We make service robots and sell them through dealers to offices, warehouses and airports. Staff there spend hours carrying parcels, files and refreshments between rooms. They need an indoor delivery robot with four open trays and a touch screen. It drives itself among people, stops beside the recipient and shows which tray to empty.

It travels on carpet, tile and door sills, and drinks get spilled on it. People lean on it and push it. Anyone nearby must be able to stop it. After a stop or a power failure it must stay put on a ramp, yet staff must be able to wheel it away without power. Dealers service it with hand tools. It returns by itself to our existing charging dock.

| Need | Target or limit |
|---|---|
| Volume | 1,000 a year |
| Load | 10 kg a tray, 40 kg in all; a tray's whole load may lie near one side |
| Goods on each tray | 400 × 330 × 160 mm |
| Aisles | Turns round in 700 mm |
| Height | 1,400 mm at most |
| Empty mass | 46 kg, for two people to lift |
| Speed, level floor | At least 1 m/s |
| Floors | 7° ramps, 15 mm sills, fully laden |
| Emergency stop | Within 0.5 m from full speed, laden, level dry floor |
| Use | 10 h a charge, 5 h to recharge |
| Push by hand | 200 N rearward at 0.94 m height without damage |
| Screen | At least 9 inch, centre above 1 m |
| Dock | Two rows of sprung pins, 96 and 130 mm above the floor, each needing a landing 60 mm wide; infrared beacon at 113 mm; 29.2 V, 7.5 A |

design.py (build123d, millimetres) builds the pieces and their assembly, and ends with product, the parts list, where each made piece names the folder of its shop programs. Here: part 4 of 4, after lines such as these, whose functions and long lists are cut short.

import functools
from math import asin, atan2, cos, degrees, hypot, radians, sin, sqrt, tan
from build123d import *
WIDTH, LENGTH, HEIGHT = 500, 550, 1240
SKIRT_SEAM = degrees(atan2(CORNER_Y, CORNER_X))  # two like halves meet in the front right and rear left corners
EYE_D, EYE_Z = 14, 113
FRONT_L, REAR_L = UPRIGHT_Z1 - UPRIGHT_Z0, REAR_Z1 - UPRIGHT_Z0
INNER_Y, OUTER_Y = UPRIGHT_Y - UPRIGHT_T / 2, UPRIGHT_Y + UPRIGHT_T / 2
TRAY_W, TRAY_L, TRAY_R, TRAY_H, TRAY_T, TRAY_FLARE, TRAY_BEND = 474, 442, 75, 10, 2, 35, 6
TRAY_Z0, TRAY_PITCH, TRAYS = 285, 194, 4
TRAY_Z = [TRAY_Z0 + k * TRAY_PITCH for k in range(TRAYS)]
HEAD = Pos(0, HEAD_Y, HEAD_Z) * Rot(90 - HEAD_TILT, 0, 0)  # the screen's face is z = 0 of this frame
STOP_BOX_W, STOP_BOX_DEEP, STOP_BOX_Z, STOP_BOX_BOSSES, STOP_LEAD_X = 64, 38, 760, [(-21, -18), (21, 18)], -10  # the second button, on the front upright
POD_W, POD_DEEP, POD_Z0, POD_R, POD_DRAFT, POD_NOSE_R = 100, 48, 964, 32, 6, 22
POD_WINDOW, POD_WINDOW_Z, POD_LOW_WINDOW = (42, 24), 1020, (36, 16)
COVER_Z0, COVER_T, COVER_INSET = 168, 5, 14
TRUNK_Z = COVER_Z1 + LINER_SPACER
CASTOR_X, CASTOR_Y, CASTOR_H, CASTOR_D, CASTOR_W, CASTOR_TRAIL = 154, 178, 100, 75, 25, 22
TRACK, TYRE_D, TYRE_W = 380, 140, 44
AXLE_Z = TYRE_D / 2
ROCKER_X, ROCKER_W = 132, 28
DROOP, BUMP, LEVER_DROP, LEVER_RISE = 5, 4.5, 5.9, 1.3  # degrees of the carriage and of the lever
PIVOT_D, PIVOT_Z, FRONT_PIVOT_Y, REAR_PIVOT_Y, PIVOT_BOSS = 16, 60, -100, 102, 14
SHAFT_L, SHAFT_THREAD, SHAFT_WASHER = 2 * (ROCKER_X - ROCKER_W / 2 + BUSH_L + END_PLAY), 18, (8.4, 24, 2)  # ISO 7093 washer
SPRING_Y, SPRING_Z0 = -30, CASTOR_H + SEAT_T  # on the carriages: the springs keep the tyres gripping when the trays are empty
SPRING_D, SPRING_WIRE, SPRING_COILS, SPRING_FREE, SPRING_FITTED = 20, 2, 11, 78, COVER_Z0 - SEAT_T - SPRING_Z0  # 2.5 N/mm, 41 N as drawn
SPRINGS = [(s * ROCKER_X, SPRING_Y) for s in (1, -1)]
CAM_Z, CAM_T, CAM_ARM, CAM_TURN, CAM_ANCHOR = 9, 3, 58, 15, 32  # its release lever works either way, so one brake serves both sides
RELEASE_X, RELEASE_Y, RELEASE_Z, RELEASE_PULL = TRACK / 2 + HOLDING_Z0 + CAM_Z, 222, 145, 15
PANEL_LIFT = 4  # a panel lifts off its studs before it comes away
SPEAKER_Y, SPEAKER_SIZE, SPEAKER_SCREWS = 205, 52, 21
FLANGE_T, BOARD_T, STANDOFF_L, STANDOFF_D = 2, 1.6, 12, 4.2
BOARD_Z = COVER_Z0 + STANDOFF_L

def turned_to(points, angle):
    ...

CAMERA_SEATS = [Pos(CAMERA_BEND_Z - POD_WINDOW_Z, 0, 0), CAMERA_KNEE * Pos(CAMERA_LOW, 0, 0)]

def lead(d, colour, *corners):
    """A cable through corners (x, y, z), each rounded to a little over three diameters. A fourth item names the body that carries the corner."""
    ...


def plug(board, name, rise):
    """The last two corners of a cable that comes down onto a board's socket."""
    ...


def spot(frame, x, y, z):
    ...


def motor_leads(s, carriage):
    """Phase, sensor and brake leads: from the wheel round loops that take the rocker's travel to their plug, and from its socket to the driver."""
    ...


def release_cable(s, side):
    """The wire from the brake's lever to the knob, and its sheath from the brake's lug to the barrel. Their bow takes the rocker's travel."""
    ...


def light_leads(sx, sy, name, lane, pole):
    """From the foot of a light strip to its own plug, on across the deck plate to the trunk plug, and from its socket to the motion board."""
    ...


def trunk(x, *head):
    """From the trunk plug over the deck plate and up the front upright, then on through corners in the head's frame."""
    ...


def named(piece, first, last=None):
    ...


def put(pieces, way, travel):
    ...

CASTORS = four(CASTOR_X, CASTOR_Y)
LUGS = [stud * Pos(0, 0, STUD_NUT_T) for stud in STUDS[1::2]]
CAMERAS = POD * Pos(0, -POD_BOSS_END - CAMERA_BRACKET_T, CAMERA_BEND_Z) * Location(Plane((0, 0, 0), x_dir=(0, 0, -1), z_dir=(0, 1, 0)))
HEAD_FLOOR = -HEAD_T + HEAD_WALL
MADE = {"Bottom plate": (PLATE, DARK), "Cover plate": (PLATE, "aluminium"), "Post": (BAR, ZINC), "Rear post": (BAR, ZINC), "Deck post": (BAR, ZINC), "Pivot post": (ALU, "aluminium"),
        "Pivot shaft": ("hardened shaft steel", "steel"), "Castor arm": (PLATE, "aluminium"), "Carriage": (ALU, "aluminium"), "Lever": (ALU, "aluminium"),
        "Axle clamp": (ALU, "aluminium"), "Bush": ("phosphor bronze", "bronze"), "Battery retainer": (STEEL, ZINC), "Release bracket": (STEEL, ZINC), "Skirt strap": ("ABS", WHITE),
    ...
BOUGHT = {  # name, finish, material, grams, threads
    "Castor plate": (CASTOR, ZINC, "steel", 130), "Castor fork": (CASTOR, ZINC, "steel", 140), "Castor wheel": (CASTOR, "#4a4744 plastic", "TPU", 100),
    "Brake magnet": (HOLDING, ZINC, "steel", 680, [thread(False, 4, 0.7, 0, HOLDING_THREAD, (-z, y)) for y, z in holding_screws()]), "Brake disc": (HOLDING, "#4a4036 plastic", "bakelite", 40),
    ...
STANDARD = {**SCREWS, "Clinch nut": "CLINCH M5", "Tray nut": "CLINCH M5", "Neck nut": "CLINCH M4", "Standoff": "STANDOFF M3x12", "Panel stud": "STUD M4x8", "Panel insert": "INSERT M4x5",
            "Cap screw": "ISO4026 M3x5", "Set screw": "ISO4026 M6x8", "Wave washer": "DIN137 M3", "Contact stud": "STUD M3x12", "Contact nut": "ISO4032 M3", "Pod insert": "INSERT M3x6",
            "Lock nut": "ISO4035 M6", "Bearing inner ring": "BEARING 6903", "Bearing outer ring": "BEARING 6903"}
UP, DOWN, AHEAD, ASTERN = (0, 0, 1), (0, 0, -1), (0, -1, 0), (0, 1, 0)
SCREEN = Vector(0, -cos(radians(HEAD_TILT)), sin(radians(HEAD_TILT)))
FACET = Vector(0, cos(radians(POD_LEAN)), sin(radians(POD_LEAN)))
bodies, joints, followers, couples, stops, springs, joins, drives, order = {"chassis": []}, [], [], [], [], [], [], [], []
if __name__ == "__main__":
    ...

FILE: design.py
    # The rockers leave their drawn place only where the floor is uneven.
    for k, (side, s, front, rear) in enumerate((("left", 1, 2, 3), ("right", -1, 1, 4)), 1):
        out, inward, a, b, across = (s, 0, 0), (-s, 0, 0), 2 * k - 1, 2 * k, [1, 0, 0]
        fore, aft = ([f"Castor arm-{n}", f"Castor plate-{n}", *named("Castor screw", 4 * n - 3, 4 * n), *named("Arm screw", 2 * n - 1, 2 * n)] for n in (front, rear))
        bodies[f"{side} carriage"] = [*(f"{p}-{k}" for p in ("Carriage", "Axle clamp", "Axle", "Lead potting", "Stator", "Encoder head", "Brake magnet")), f"Bush-{a}", *fore,
                                      f"Spring seat-{k}", f"Seat screw-{k}", *named("Bearing inner ring", a, b), *named("Brake screw", a, b), *named("Clamp screw", 4 * k - 3, 4 * k)]
        bodies[f"{side} lever"] = [f"Lever-{k}", f"Bush-{b}", f"Nose pad-{k}", *aft]
        bodies[f"{side} brake lever"], bodies[f"{side} knob"] = named("Brake lever", k), named("Release knob", k)
        bodies[f"{side} wheel"] = [*(f"{p}-{k}" for p in ("Tyre", "Rim", "Rotor", "Outer hub cover", "Inner hub cover", "Encoder ring", "Shaft seal", "Brake disc")),
                                   *named("Bearing outer ring", a, b), *named("Hub screw", 12 * k - 11, 12 * k)]
        joints += [{"name": f"{side} suspension", "type": "hinge", "on": "chassis", "moves": f"{side} carriage", "at": [s * ROCKER_X, FRONT_PIVOT_Y, PIVOT_Z], "axis": across, "range": [-DROOP, BUMP]},
                   {"name": f"{side} lever", "type": "hinge", "on": "chassis", "moves": f"{side} lever", "at": [s * ROCKER_X, REAR_PIVOT_Y, PIVOT_Z], "axis": across, "range": [-LEVER_DROP, LEVER_RISE]},
                   {"name": f"{side} drive", "type": "hinge", "on": f"{side} carriage", "moves": f"{side} wheel", "at": [s * TRACK / 2, 0, AXLE_Z], "axis": across},
                   {"name": f"{side} brake lever", "type": "hinge", "on": f"{side} carriage", "moves": f"{side} brake lever", "at": [s * RELEASE_X, 0, AXLE_Z], "axis": across,
                    "range": [-CAM_TURN, 0]},
                   {"name": f"{side} release", "type": "slide", "on": "chassis", "moves": f"{side} knob", "at": [s * RELEASE_X, RELEASE_Y, RELEASE_Z], "axis": ASTERN, "range": [0, RELEASE_PULL],
                    "holds_by": [f"Release knob-{k}", f"Release barrel-{k}"]}]
        followers.append({"joint": f"{side} lever", "between": [f"Nose pad-{k}", f"Carriage-{k}"], "toward": 1})  # the robot's weight on the rear castor pushes it
        couples.append({"follows": f"{side} brake lever", "drive": f"{side} release", "ratio": -CAM_TURN / RELEASE_PULL, "cable": True})
        drives.append({"joint": f"{side} drive", "by": [f"Stator-{k}", f"Rotor-{k}"], "rated": 5, "peak": 13, "speed": 985, "brake": True})  # 1.2 m/s
        stops += [{"joint": f"{side} suspension", "at": -DROOP, "between": [f"Castor arm-{front}", f"Buffer-{a}"]},
                  {"joint": f"{side} suspension", "at": BUMP, "between": [f"Carriage-{k}", f"Nose pad-{k}"]},  # the lever then lies on its buffer
                  {"joint": f"{side} lever", "at": -LEVER_DROP, "between": [f"Lever-{k}", f"Buffer-{b}"]},
                  {"joint": f"{side} lever", "at": LEVER_RISE, "between": [f"Castor arm-{rear}", f"Buffer-{k + 4}"]}]
        springs.append({"copy": f"Spring-{k}", "from": [f"{side} carriage", [*SPRINGS[k - 1], SPRING_Z0]], "to": ["chassis", [*SPRINGS[k - 1], SPRING_Z0 + SPRING_FITTED]]})
        joins += [[f"Stator-{k}", f"Axle-{k}", "glue"], [f"Encoder head-{k}", f"Stator-{k}", "glue"], [f"Rotor-{k}", f"Rim-{k}", "glue"], [f"Tyre-{k}", f"Rim-{k}", "glue"],
                  [f"Encoder ring-{k}", f"Inner hub cover-{k}", "glue"], [f"Shaft seal-{k}", f"Inner hub cover-{k}", "press"],
                  [f"Bearing outer ring-{a}", f"Outer hub cover-{k}", "press"], [f"Bearing outer ring-{b}", f"Inner hub cover-{k}", "press"],
                  [f"Lead potting-{k}", f"Axle-{k}", "glue"], *([f"Bearing inner ring-{n}", f"Axle-{k}", "glue"] for n in (a, b)), [f"Bush-{a}", f"Carriage-{k}", "glue"], [f"Bush-{b}", f"Lever-{k}", "glue"]]
        order += [{"group": f"{side} rim", "steps": [{"put": [f"Rim-{k}"]}, put([f"Rotor-{k}"], out, 45), put([f"Tyre-{k}"], out, 50)]},
                  {"group": f"{side} cover", "steps": [{"put": [f"Inner hub cover-{k}"]}, put([f"Shaft seal-{k}"], inward, 12), put([f"Encoder ring-{k}"], out, 12),
                                                       put([f"Bearing inner ring-{b}", f"Bearing outer ring-{b}"], out, 15)]},
                  {"group": f"{side} lid", "steps": [{"put": [f"Outer hub cover-{k}"]}, put([f"Bearing inner ring-{a}", f"Bearing outer ring-{a}"], inward, 15)]},
                  {"group": f"{side} block", "steps": [{"put": [f"Carriage-{k}"]}, put([f"Bush-{a}"], inward, 35)]},
                  {"group": f"{side} tail", "steps": [{"put": [f"Lever-{k}"]}, put([f"Bush-{b}"], inward, 35), put([f"Nose pad-{k}"], DOWN, 12)]},
                  {"group": f"{side} hub", "steps": [
                      {"put": [f"Axle-{k}"]}, put([f"Stator-{k}"], out, 45), put([f"Encoder head-{k}"], inward, 90), {"put": [f"Lead potting-{k}"], "in_place": "poured"},
                      put([f"@{side} cover"], inward, 70), put([f"@{side} rim"], out, 55), put(named("Hub screw", 12 * k - 5, 12 * k), inward, 15),
                      put([f"@{side} lid"], out, 20), put(named("Hub screw", 12 * k - 11, 12 * k - 6), out, 15),
                      put([f"Brake magnet-{k}", f"Brake disc-{k}", f"Brake lever-{k}"], inward, 60), put([f"Axle clamp-{k}"], DOWN, 45), put(named("Brake screw", a, b), inward, 40)]}]

    CORNERS = ("front right", "front left", "rear left", "rear right")
    for k, (corner, (x, y)) in enumerate(zip(CORNERS, CASTORS), 1):
        carrier = corner.split()[1] + (" carriage" if y < 0 else " lever")
        bodies[f"{corner} fork"], bodies[f"{corner} castor wheel"] = named("Castor fork", k), named("Castor wheel", k)
        joints += [{"name": f"{corner} swivel", "type": "hinge", "on": carrier, "moves": f"{corner} fork", "at": [x, y, CASTOR_H - 14], "axis": UP},
                   {"name": f"{corner} castor", "type": "hinge", "on": f"{corner} fork", "moves": f"{corner} castor wheel", "at": [x, y + CASTOR_TRAIL, CASTOR_D / 2], "axis": [1, 0, 0]}]
        order.append({"group": f"{corner} corner", "steps": [{"put": [f"Castor arm-{k}"]}, put([f"Castor plate-{k}", f"Castor fork-{k}", f"Castor wheel-{k}"], DOWN, 20),
                                                            put(named("Castor screw", 4 * k - 3, 4 * k), DOWN, 15)]})

    PANELS = ["Front panel-1", "Side panel-1", "Side panel-2"]
    joins += [*([n, "Cover plate-1", "press"] for n in named("Standoff", 1, 12) + named("Panel stud", 1, 10)), *([n, "Cover plate-1", "snap"] for n in named("Grommet", 1, 3)),
              *([f"Panel insert-{n + 1}", PANELS[n // 2], "press"] for n in range(6)), *([f"Tray nut-{n + 1}", f"Tray bracket-{n // 2 + 1}", "press"] for n in range(4 * TRAYS)),
              *([n, "Head bracket-1", "press"] for n in named("Neck nut", 1, 2)), ["Trunk plug-1", "Trunk socket-1", "snap"], ["Hand hole cap-1", "Deck cover-1", "snap"],
              *([f"Contact stud-{n}", f"Contact-{(n + 1) // 2}", "press"] for n in range(1, 5)), *([n, "Pod-1", "press"] for n in named("Pod insert", 1, 2)), *([n, "Stop box-1", "press"] for n in named("Pod insert", 3, 4)),
              *([f"Light strip-{n}", ("Front" if n in (1, 4) else "Rear") + " upright-1", "glue"] for n in range(1, 5)), ["Battery pad-1", "Cover plate-1", "glue"],
              ["Trunk grommet-1", "Front upright-1", "snap"], *([f"Small grommet-{n}", ("Rear" if n in (3, 4) else "Front") + " upright-1", "snap"] for n in range(1, 6)),
              *([n, "Battery box-1", "press"] for n in named("Clinch nut", 1, 2)), ["Battery plug-1", "Battery-1", "snap"], ["Neck bush-1", "Head bracket-1", "press"],
              *([strap, half, "glue"] for strap in named("Skirt strap", 1, 2) for half in named("Skirt", 1, 2)), ["Bus fuse-1", "Cover plate-1", "glue"],
              ["Liner seal-1", "Liner-1", "glue"], ["Lidar collar-1", "Liner-1", "snap"], ["Trunk collar-1", "Deck plate-1", "snap"],
              *([n, "Deck cover-1", "press"] for n in named("Bolt cap", 1, 4)), *([n, "Deck plate-1", "glue"] for n in named("Light plug", 1, 4)),
              ["Docking eye-1", "Front panel-1", "glue"], ["Front pane-1", "Pod-1", "glue"], ["Low pane-1", "Pod-1", "glue"], ["Display-1", "Bezel-1", "glue"], ["Antenna-1", "Head back-1", "glue"]]

    LEFT, RIGHT = (1, 0, 0), (-1, 0, 0)
    order += [
        {"group": "box", "steps": [{"put": ["Battery box-1"]}, put(named("Clinch nut", 1, 2), DOWN, 8)]},
        *({"group": f"stop {k}", "steps": [{"put": named("Buffer", k + 4)}, put(named("Lock nut", k), UP, 15)]} for k in (1, 2)),
        {"group": "cover", "steps": [{"put": ["Cover plate-1"]}, put(named("Standoff", 1, 12) + named("Panel stud", 1, 10), DOWN, 15), put(named("Grommet", 1, 3), UP, 10),
                                     put(named("Motor connector", 1, 2), DOWN, 15), put(named("Large panel nut", 3, 4), UP, 12), put(named("Deck post", 1, 4), UP, 10),
                                     put(named("Deck post screw", 1, 4), DOWN, 25), put(["Battery pad-1", *named("Buffer spacer", 1, 6), *named("Spring seat", 3, 4)], DOWN, 12),
                                     put(named("Buffer", 1, 4) + named("Seat screw", 3, 4), DOWN, 20), put(["@stop 1"], DOWN, 20), put(["@stop 2"], DOWN, 20),
                                     put(named("Release bracket", 1, 2), DOWN, 10), put(named("Release screw", 1, 4), DOWN, 10),
                                     *(put([f"Release barrel-{k}", f"Release knob-{k}"], ASTERN, 30) for k in (1, 2)), put(named("Release nut", 1, 2), AHEAD, 26),
                                     put(["@box"], DOWN, 20), put(named("Box screw", 1, 4), DOWN, 10)]},
        {"group": "liner", "steps": [{"put": ["Liner-1"]}, put(["Lidar collar-1"], UP, 10), {"put": ["Liner seal-1"], "in_place": "wound"}]},
        *({"group": f"skirt {k}", "steps": [{"put": named("Skirt", k)}, put(named("Skirt spacer", a, a + 3), DOWN, 50), put(named("Skirt sleeve", a, a + 3), UP, 5),
                                           put(named("Skirt screw", a, a + 3), UP, 15)]} for k, a in ((1, 5), (2, 1))),
        {"group": "neck", "steps": [{"put": ["Head bracket-1"]}, put(named("Neck nut", 1, 2), AHEAD, 8)]},
        *({"group": f"bracket {k}", "steps": [{"put": named("Tray bracket", k)}, put(named("Tray nut", 2 * k - 1, 2 * k), DOWN, 8)]} for k in range(1, 2 * TRAYS + 1)),
        *({"group": f"side {k}", "steps": [{"put": named("Side panel", k)}, put(named("Panel insert", 2 * k + 1, 2 * k + 2), DOWN, 8)]} for k in (1, 2)),
        *({"group": f"contact {k}", "steps": [{"put": named("Contact", k)}, put(named("Contact stud", 2 * k - 1, 2 * k), AHEAD, 15)]} for k in (1, 2)),
        {"group": "front", "steps": [{"put": ["Front panel-1"]}, put(named("Panel insert", 1, 2), DOWN, 8), put(["@contact 1"], AHEAD, 15), put(["@contact 2"], AHEAD, 15), put(named("Contact nut", 1, 4), ASTERN, 12),
                                     put(named("Ring lug", 1, 2), ASTERN, 12), put(named("Wave washer", 1, 2), ASTERN, 12), put(named("Contact nut", 5, 6), ASTERN, 12),
                                     put(["Docking eye-1"], ASTERN, 20), put(["Sonar-1"], ASTERN, 20), put(named("Sonar screw", 1, 2), ASTERN, 12)]},
        {"group": "rear", "steps": [{"put": ["Rear panel-1"]}, put(["Main switch-1", "Charge socket-1", "Fuse holder-1", "Rear sonar-1"], ASTERN, 50),
                                    put([*named("Small panel nut", 1, 3), "Large panel nut-1"], AHEAD, 50)]},
        # The leads are drawn through each upright while both its ends are open, small plugs first: those of the head pass the 16 bores, those of the lights the 7 bores.
        *({"group": f"{end.lower()} upright", "steps": [{"put": [f"{end} upright-1"]}, put(named("Upright foot", a, a + 1), way, 20), put(named("Foot screw", a, a + 1), way, 15),
                                                        put(named("Small grommet", a, a + 1) + ["Trunk grommet-1"] * (end == "Front"), way, 10),
                                                        *(put(named("Light strip", n), (1 if n < 3 else -1, 0, 0), 12) for n in lights)]}
          for end, a, way, lights in (("Front", 1, ASTERN, (1, 4)), ("Rear", 3, AHEAD, (2, 3)))),
        {"group": "deck", "steps": [{"put": ["Deck plate-1"]}, put(["Trunk collar-1", *named("Light plug", 1, 4), *named("Deck rail", 1, 2)], UP, 10),
                                    put(named("Rail screw", 1, 8), DOWN, 20), put(["@front upright"], UP, 30), put(["@rear upright"], UP, 30),
                                    put(named("Upright screw", 1, 8), DOWN, 25), put(named("Deck screw", 1, 8), DOWN, 12), put(named("Front diffuser", 1, 2) + named("Rear diffuser", 1, 2), UP, FRONT_L + 5)]},
        {"group": "cameras", "steps": [{"put": ["Camera bracket-1"]}, put(["Camera-1"], AHEAD, 10), put(["Camera-2"], -FACET, 10), put(named("Camera screw", 1, 2), ASTERN, 8), put(named("Camera screw", 3, 4), FACET, 8)]},
        {"group": "pod", "steps": [{"put": ["Pod-1"]}, put(named("Pod insert", 1, 2), ASTERN, 30), put(["Front pane-1"], ASTERN, 50), put(["Low pane-1"], FACET, 70), put(["@cameras"], ASTERN, 50),
                                   put(named("Pod spacer", 1, 2), ASTERN, 35)]},
        {"group": "front stop", "steps": [{"put": ["Stop box-1"]}, put(named("Pod insert", 3, 4), ASTERN, 10), put(["Stop button-2"], AHEAD, 35), put(["Large panel nut-5"], ASTERN, 40)]},
        {"group": "face", "steps": [{"put": ["Bezel-1"]}, put(["Display-1"], -SCREEN, 30), put(["Display frame-1"], -SCREEN, 25), put(named("Frame screw", 1, 4), -SCREEN, 20)]},
        {"put": ["Bottom plate-1"]},
        # The shafts clock their posts. Each rocker turns on one bush, so no two bores have to agree.
        put(named("Pivot post", 1, 4), UP, 20), put(named("Pivot shaft", 1, 2), LEFT, SHAFT_L), put(named("Post screw", 9, 12), DOWN, 20),
        put(named("Set screw", 1, 2), AHEAD, 10), put(named("Set screw", 3, 4), ASTERN, 10),
        # In service a wheel comes out the same way: side panel off, its plug and release cable undone, then the four clamp screws from below.
        *(step for k, side, out in ((1, "left", LEFT), (2, "right", RIGHT)) for step in (
            put([f"@{side} block"], out, 35), put([f"@{side} tail"], out, 35), put(named("Shaft washer", 2 * k - 1, 2 * k), out, 5), put(named("Shaft screw", 2 * k - 1, 2 * k), out, 20),
            put([f"@{side} hub"], DOWN, 115), put(named("Clamp screw", 4 * k - 3, 4 * k), DOWN, 35))),
        *(put([f"@{corner} corner"], UP, 80) for corner in CORNERS), put(named("Arm screw", 1, 8), UP, 30),
        put(named("Spring seat", 1, 2), UP, 10), put(named("Seat screw", 1, 2), UP, 20), put(named("Spring", 1, 2), UP, 15),
        put(named("Post", 1, 6) + named("Rear post", 1, 2) + named("Speaker", 1, 2), UP, 30), put(named("Post screw", 1, 8), DOWN, 20), put(named("Speaker screw", 1, 4), UP, 10),
        put(["@cover"], UP, 110), put(named("Post screw", 13, 24), UP, 20),
        put(["Servo driver-1", "Computer-1", "Contactor-1", "Bus fuse-1", "Lidar-1", "Power board-1", "Motion board-1", "Brake board-1"], UP, 70),
        put(named("Unit screw", 1, 10) + named("Lidar screw", 1, 4) + named("Board screw", 1, 12), UP, 10), put(named("Long spacer", 1, 6), UP, 12),
        put(["Trunk socket-1"], UP, 10), put(named("Trunk screw", 1, 2), UP, 12), put(["@liner"], UP, 60), put(named("Liner screw", 1, 4), UP, 14),
        # With the lowest tray out, four bolts and one plug free the whole top; the liner then lifts off the boards.
        put(["@deck"], UP, 20), put(["Deck cover-1"], UP, FRONT_L + 10), put(named("Deck cover screw", 1, 4), UP, 12), put(named("Deck bolt", 1, 4), UP, 50),
        put(["Trunk plug-1"], UP, 40), put(["Hand hole cap-1", *named("Bolt cap", 1, 4)], UP, 10),
        *(step for k in range(1, TRAYS + 1) for step in (
            put([f"@bracket {2 * k - 1}"], ASTERN, 20), put(named("Bracket screw", 4 * k - 3, 4 * k - 2), ASTERN, 14),
            put([f"@bracket {2 * k}"], AHEAD, 20), put(named("Bracket screw", 4 * k - 1, 4 * k), AHEAD, 14),
            put(named("Tray", k), (1, 0, 0), TRAY_W), put(named("Tray screw", 4 * k - 3, 4 * k), UP, 10))),
        put(["Cap-1"], UP, 15), put(named("Cap screw", 1, 2), ASTERN, 8), put(["@pod"], AHEAD, 20), put(named("Pod screw", 1, 2), ASTERN, 35),
        put(["Small grommet-5"], AHEAD, 10), put(["@front stop"], AHEAD, 20), put(named("Pod screw", 3, 4), ASTERN, 35),
        put(["Head back-1"], UP, 30), put(named("Head sleeve", 1, 4), UP, 5), put(["@neck"], SCREEN + Vector(UP) * 0.3, 90), put(["Neck bush-1"], UP, 8), put(named("Head bolt", 1, 4), UP, 25),
        put(named("Neck sleeve", 1, 2), ASTERN, 5), put(named("Neck screw", 1, 2), ASTERN, 10),
        put(["Stop button-1"], -SCREEN, 35), put(["Large panel nut-2", "Head board-1", "Antenna-1"], SCREEN, 40), put(named("Head board screw", 1, 4), SCREEN, 12),
        put(["@face"], SCREEN, 30), put(named("Bezel screw", 1, 4), -SCREEN, 55),
        *({"put": [f"@skirt {k}"], "path": [[0, 0, 1], [round(v, 1) for v in (*turned_to([(0, s * 300)], SKIRT_SEAM)[0], 0)]]} for k, s in ((1, 1), (2, -1))),
        put(named("Skid", 1, 4), DOWN, 10), put(named("Skirt screw", 9, 12) + named("Skid screw", 1, 4), DOWN, 25), put(named("Skirt strap", 1, 2), DOWN, 40),
        *({"put": [panel], "path": [[0, 0, PANEL_LIFT], [90 * x, 90 * y, 0]]} for panel, x, y in (("@front", 0, -1), ("@side 1", 1, 0), ("@side 2", -1, 0))), put(named("Panel screw", 1, 6), DOWN, 45),
        # The battery goes in last, with the robot on its wheels, and comes out the same way: rear panel, plug, retainer, then the pack by its handle.
        put(["Battery-1"], ASTERN, 420), put(["Battery retainer-1"], ASTERN, 110), put(named("Thumb screw", 1, 2), UP, 12), put(["Battery plug-1"], ASTERN, 20),
        {"put": ["@rear"], "path": [[0, 0, PANEL_LIFT], [0, 90, 0]]}, put(named("Panel screw", 7, 8), ASTERN, 40)]

    # Supply rails
    #   25.6 V, fused at 25 A: pack -> fuse holder -> main switch -> contactor and power board; the return goes to the driver's minus post.
    #   Drive 25.6 V, held to 20 A by the driver: contactor -> servo driver -> motor connector -> each stator (3 x 1.5 mm2 PTFE, 19 A for the 13 N m peak, which is asked for
    #     only below 0.5 m/s) and its Hall sensors and encoder head (5 V, 8 cores). The driver ramps the speed at 0.5 m/s2.
    #   Stop circuit 25.6 V, fused at 3 A: power board -> brake board -> relays, contactor coil, both brakes (0.9 A each to lift, then pulsed down to 3 W) and the driver's logic,
    #     which stays up and counts the wheels through a stop. The leads between boards are pin for pin.
    #   Precharge and sense, fused at 1 A beside the contactor: its output -> bus fuse -> brake board.
    #   12 V A, 2.3 A: power board -> computer (-> lidar, speakers).
    #   12 V B, 2.8 A: power board -> motion board (-> light strips) and head board (-> display, cameras), the upper ones through the trunk connector.
    #   5 V, 0.1 A: motion board -> both sonars and docking eye; it talks to the driver and the pack's gauge by RS485 and to the computer by UART.
    #   Charge 29.2 V, 7.5 A: dock contacts or socket -> diodes and a 10 A fuse on the power board -> one 2.5 mm2 core to the 25 A fuse, ahead of the main switch -> pack. It returns
    #     by the pack's only minus, where the protection board cuts it. So the robot charges when it is switched off, and stays off. The motion board reads both inputs' volts,
    #     and the cord's third pin, by a lead of its own to the power board, keeps the contactor open.
    #   Stop: the two buttons are wired in series, contact by contact. Each of the two loops holds one relay on the brake board, by a cable of their own. Either relay cuts the contactor, the driver's enable and the brakes, which then close.
    #     The relays stay out until Resume is touched on the screen, and only if the motion board saw both drop and the driver's supply fall. That supply is precharged before
    #     the contactor closes. The switches of both brake levers lie in the second relay's loop, so the robot cannot drive while a knob is pulled.
    # Small plugs, ties and the panels' service loops are not drawn: each lead ends at its socket or stud
    cables = [
        lead(4, "red", (70, 196, 112), (70, 228, 112), (30, 228, 108), (-15, 228, 108)),
        lead(4, "red", (-22, 228, 115), (-22, 228, 146), (-10, 236, 146)),
        lead(4, "red", (10, 240, 146), (40, 240, 146), (84, 238, 128), (131, 236, 128), (130, 220, 156), (130, 220, 190), (128, 186, 190), (128, 170, 190)),
        lead(4, "black", (72, 196, 132), (72, 211, 132), (121.5, 211, 132), (121.5, 211, 187), (100, 192, 186), (100, 102, 186), (54.5, 102, 187)),
        lead(4, "red", (126, 130, 193), (126, 110, 193), (54.5, 110, 193)),
        lead(3, "red", (142, 170, 193), (142, 186, 193), (170, 186, 200), (170, 110, 204), *plug("power", "supply", 204)),
        lead(3, "black", (54.5, 94, 192), (100, 94, 192), (125, 72, 201), (145, 58, 201), (145, 58, BOARD_Z + BOARD_T + 7)),
        lead(3.5, "grey", (29, 250, 108), (50, 248, 108), (84, 233, 123), (125, 233, 123), (124.5, 222, 150), (124.5, 222, 200), (160, 200, 208), (192, 130, 208), (193, 80, 208),
             *plug("power", "socket", 208)),
        lead(2.5, "yellow", (28, 247, 104), (50, 246, 104), (84, 233, 117), (125, 233, 117), (125, 217.3, 146), (125, 217.3, 196), (160, 196, 204.5), (190, 128, 204.5), (186, 60, 204.5),
             *plug("power", "cord", 204.5)),
        lead(3.5, "red", (-17, 224, 113), (60, 215, 126), (132, 207.5, 126), (132, 211.5, 152), (132, 211.5, 186), (178, 196, 186), (198, 130, 201), *plug("power", "pack", 201)),
        lead(2.5, "blue", (72, 196, 119), (72, 212, 119), (126.5, 213, 119), (126.5, 213, 206), (-102, 200, 189), (-102, 104, 189), (-116, 84, 201), (-150, 76, 201), *plug("motion", "pack", 201)),
        *(lead(2.5, colour, spot(lug, 14, 0, 1.8), spot(lug, 24, 0, 1.8), (x, -209, z), (x, -209, 200), (150 + n, -150 - n, 204), (168 + n, -100, 204), (172 + n, -58, 204),
               (172 + n, -58, BOARD_Z + BOARD_T + 7)) for colour, lug, z, x, n in (("red", LUGS[1], 145, 71, 0), ("black", LUGS[0], 125, 75, 4))),
        lead(3, "grey", *plug("power", "computer", 201)[::-1], (100, -92, 201), (-100, -88, 201), (-100, -104, 193), (-100, -121, 193)),
        lead(3, "grey", *plug("power", "motion", 201)[::-1], (110, -14, 209), (40, 5, 209), (-58, 5, 207), (-84, 28, 200), (-106, 42, 199), *plug("motion", "supply", 199)),
        lead(2.5, "blue", *plug("motion", "driver", 198)[::-1], (-85, 60, 190), (-54.5, 60, 190)),
        lead(2.5, "blue", *plug("motion", "computer", 200)[::-1], (-120, -92, 193), (-120, -121, 193)),
        lead(3.5, "blue", (0, -132, 188), (0, -88, 188), (-72, -88, 186), (-72, -121, 186)),
        lead(2.5, "grey", (0, -246.8, 171), (0, -220, 182), (0, -212, 196), (-40, -212, 207), (-40, -110, 207), *plug("motion", "sonar", 207)),
        lead(2.5, "grey", (-27, 242.2, 153), (-27, 228, 153), (-82, 211, 140), (-126, 212, 140), (-126, 212, 198), (-197, 140, 198), (-197, 24, 198), *plug("motion", "rear sonar", 198)),
        lead(2.5, "grey", (0, -247.8, EYE_Z), (0, -225, EYE_Z), (66, -208, 145), (66, -208, 196), (50, -76, 197), (-90, -76, 197), *plug("motion", "eye", 199)),
        lead(2.5, "black", (0, -SPEAKER_Y, 58), (0, -SPEAKER_Y, 90), (69, -200, 120), (69, -200, 182), (40, -100, 181), (-86, -100, 183), (-86, -121, 183)),
        lead(2.5, "black", (0, SPEAKER_Y, 58), (0, SPEAKER_Y, 67), (98, 208, 67), (102, 206, 92), (113, 221, 108), (120, 217, 135), (120, 217, 182), (-97.5, 196, 182), (-97.5, 105, 182), (-121, 50, 183),
             (-121, -70, 184), (-110, -100, 184), (-110, -121, 184)),
        *motor_leads(1, "left carriage"), *motor_leads(-1, "right carriage"), *release_cable(1, "left"), *release_cable(-1, "right"),
        lead(3, "grey", *plug("power", "brake", 206)[::-1], (100, 60, 210), (60, 80, 210), (-70, 142, 210), *plug("brake", "supply", 210)),
        lead(2.5, "grey", (140, 130, 193), (140, 118, 193), (140, 118, 210), (60, 146, 214), (-62, 148, 214), (-96, 150, 206), *plug("brake", "contactor", 206)),
        lead(3.5, "red", (133, 130, 190), (133, 114, 190)),
        lead(1.5, "red", (135, 90, 190), (135, 82, 190), (135, 82, 208), (110, 123, 211), (60, 143, 214), (-88, 143, 214), (-100, 143, 203), (-118, 173, 203), (-118, 173, BOARD_Z + BOARD_T + 7)),
        lead(2.5, "grey", (-54.5, 108, 190), (-76, 108, 190), (-98, 143, 199), *plug("brake", "driver", 199)),
        lead(3, "black", (111, 0, COVER_Z0 + 13), (111, 0, 207), (70, 45, 214), (-70, 105, 214), *plug("brake", "left", 206)),
        lead(3, "black", (-111, 0, COVER_Z0 + 13), (-111, 0, 191), (-116, 80, 191), (-143, 94, 199), *plug("brake", "right", 199)),
        lead(4, "grey", *plug("brake", "motion", 203)[::-1], (-168, 86, 207), (-192, 70, 207), *plug("motion", "brake", 205)),
        *light_leads(1, -1, "light 1", 204, -38), *light_leads(-1, -1, "light 2", 204, -43), *light_leads(1, 1, "light 3", 207, -33), *light_leads(-1, 1, "light 4", 210, -28),
        lead(4, "black", *plug("power", "head", 206)[::-1], (100, -26, 206), (45, -17, 196), (0, -17, 196), (0, -17, TRUNK_Z)), lead(4, "black", *trunk(4.7, (54, -8, -36), (54, 20, -36))),
        lead(5, "blue", (-74, -121, 193), (-74, -80, 193), (-30, -51, 189), (0, -51, 189), (0, -51, TRUNK_Z)), lead(5, "blue", *trunk(0, (42, -8, -36), (42, 20, -36))),
        lead(4, "yellow", *plug("brake", "stop", 203)[::-1], (-70, 75, 203), (-64, -22.5, 196), (0, -22.5, 196), (0, -22.5, TRUNK_Z)), lead(4, "yellow", *trunk(-4.7, (0, -8, -32), (0, 40, -32))),
        lead(2.5, "yellow", (-8, -257, STOP_BOX_Z), (-14, -234, STOP_BOX_Z), (-14, -234, 985), (-6.2, -245, 1035), (-6.2, -245, 1075), spot(HEAD, 0, -8, -27), spot(HEAD, 0, 40, -27)),
        *(lead(3, "black", spot(CAMERAS * seat, 0, 0, 3), *bend, (x, -245, 1078), spot(HEAD, socket, -20, -36), spot(HEAD, socket, 20, -36))
          for seat, bend, x, socket in ((CAMERA_SEATS[0], [(0, -258, POD_WINDOW_Z), (-2.5, -244.5, POD_WINDOW_Z)], -2.5, 72), (CAMERA_SEATS[1], [(2.5, -244.5, 1018)], 2.5, 86))),
        lead(3, "grey", spot(HEAD, 0, -17, -13), spot(HEAD, 28, -17, -19), spot(HEAD, 28, 38, -19), spot(HEAD, 28, 38, -33.5)),
        lead(1.2, "black", spot(HEAD, -42, 82, HEAD_FLOOR + 1), spot(HEAD, -42, 82, -38), spot(HEAD, 14, 70, -38), spot(HEAD, 24, 64, -38))]

    def swivels(angles):
        return {f"{corner} swivel": angle for corner, angle in zip(CORNERS, angles)}

    product = {
        "name": "Four-tray indoor delivery robot",
        "yearly": 1000,
        "pieces": {**{name: {"folder": name.lower().replace(" ", "_"), "material": material, "finish": finish} for name, (material, finish) in MADE.items()},
                   **{name: dict(zip(("bought", "finish", "material", "grams", "threads"), facts)) for name, facts in BOUGHT.items()},
                   **{name: {"bought": standard} for name, standard in STANDARD.items()}},
        "bodies": bodies, "joins": joins, "joints": joints, "followers": followers, "couples": couples, "stops": stops, "springs": springs, "drives": drives, "cables": cables, "order": order,
        "rolls": {"along": AHEAD, "wheels": [["left drive", "Tyre-1"], ["right drive", "Tyre-2"], *([f"{corner} castor", f"Castor wheel-{k}"] for k, corner in enumerate(CORNERS, 1))]},
        "tools": [{"on": f"Tray-{k}", "at": [0, 0, z + TRAY_T], "payload_kg": 10} for k, z in enumerate(TRAY_Z, 1)],
        "carries": [{"on": [f"Tray-{k}"], "newtons": 100} for k in range(1, TRAYS + 1)],
        "show": [{"light": True, "seconds": 0.5}, {"move": {"roll": 700}, "seconds": 2.3}, {"move": swivels([180, -180, 180, -180]), "seconds": 0.9}, {"move": {"roll": 0}, "seconds": 2.3}],
        # The base is 550 long, and the screen leans 38 beyond it. The watts are the mean over a shift.
        "spec": {"size": [WIDTH, None, HEIGHT], "grams": 46000, "volts": 25.6, "watts": 64, "run_hours": 10,
                 "loads": [{"on": "Front upright-1", "newtons": 200, "way": ASTERN, "at": [0, -OUTER_Y, POD_Z0 - 20]},  # pushed by hand
                           {"on": f"Tray-{TRAYS}", "newtons": 100, "way": DOWN, "at": [TRAY_W / 2 - 60, 0, TRAY_Z[-1] + TRAY_T]}]},  # the whole load at one side
    }
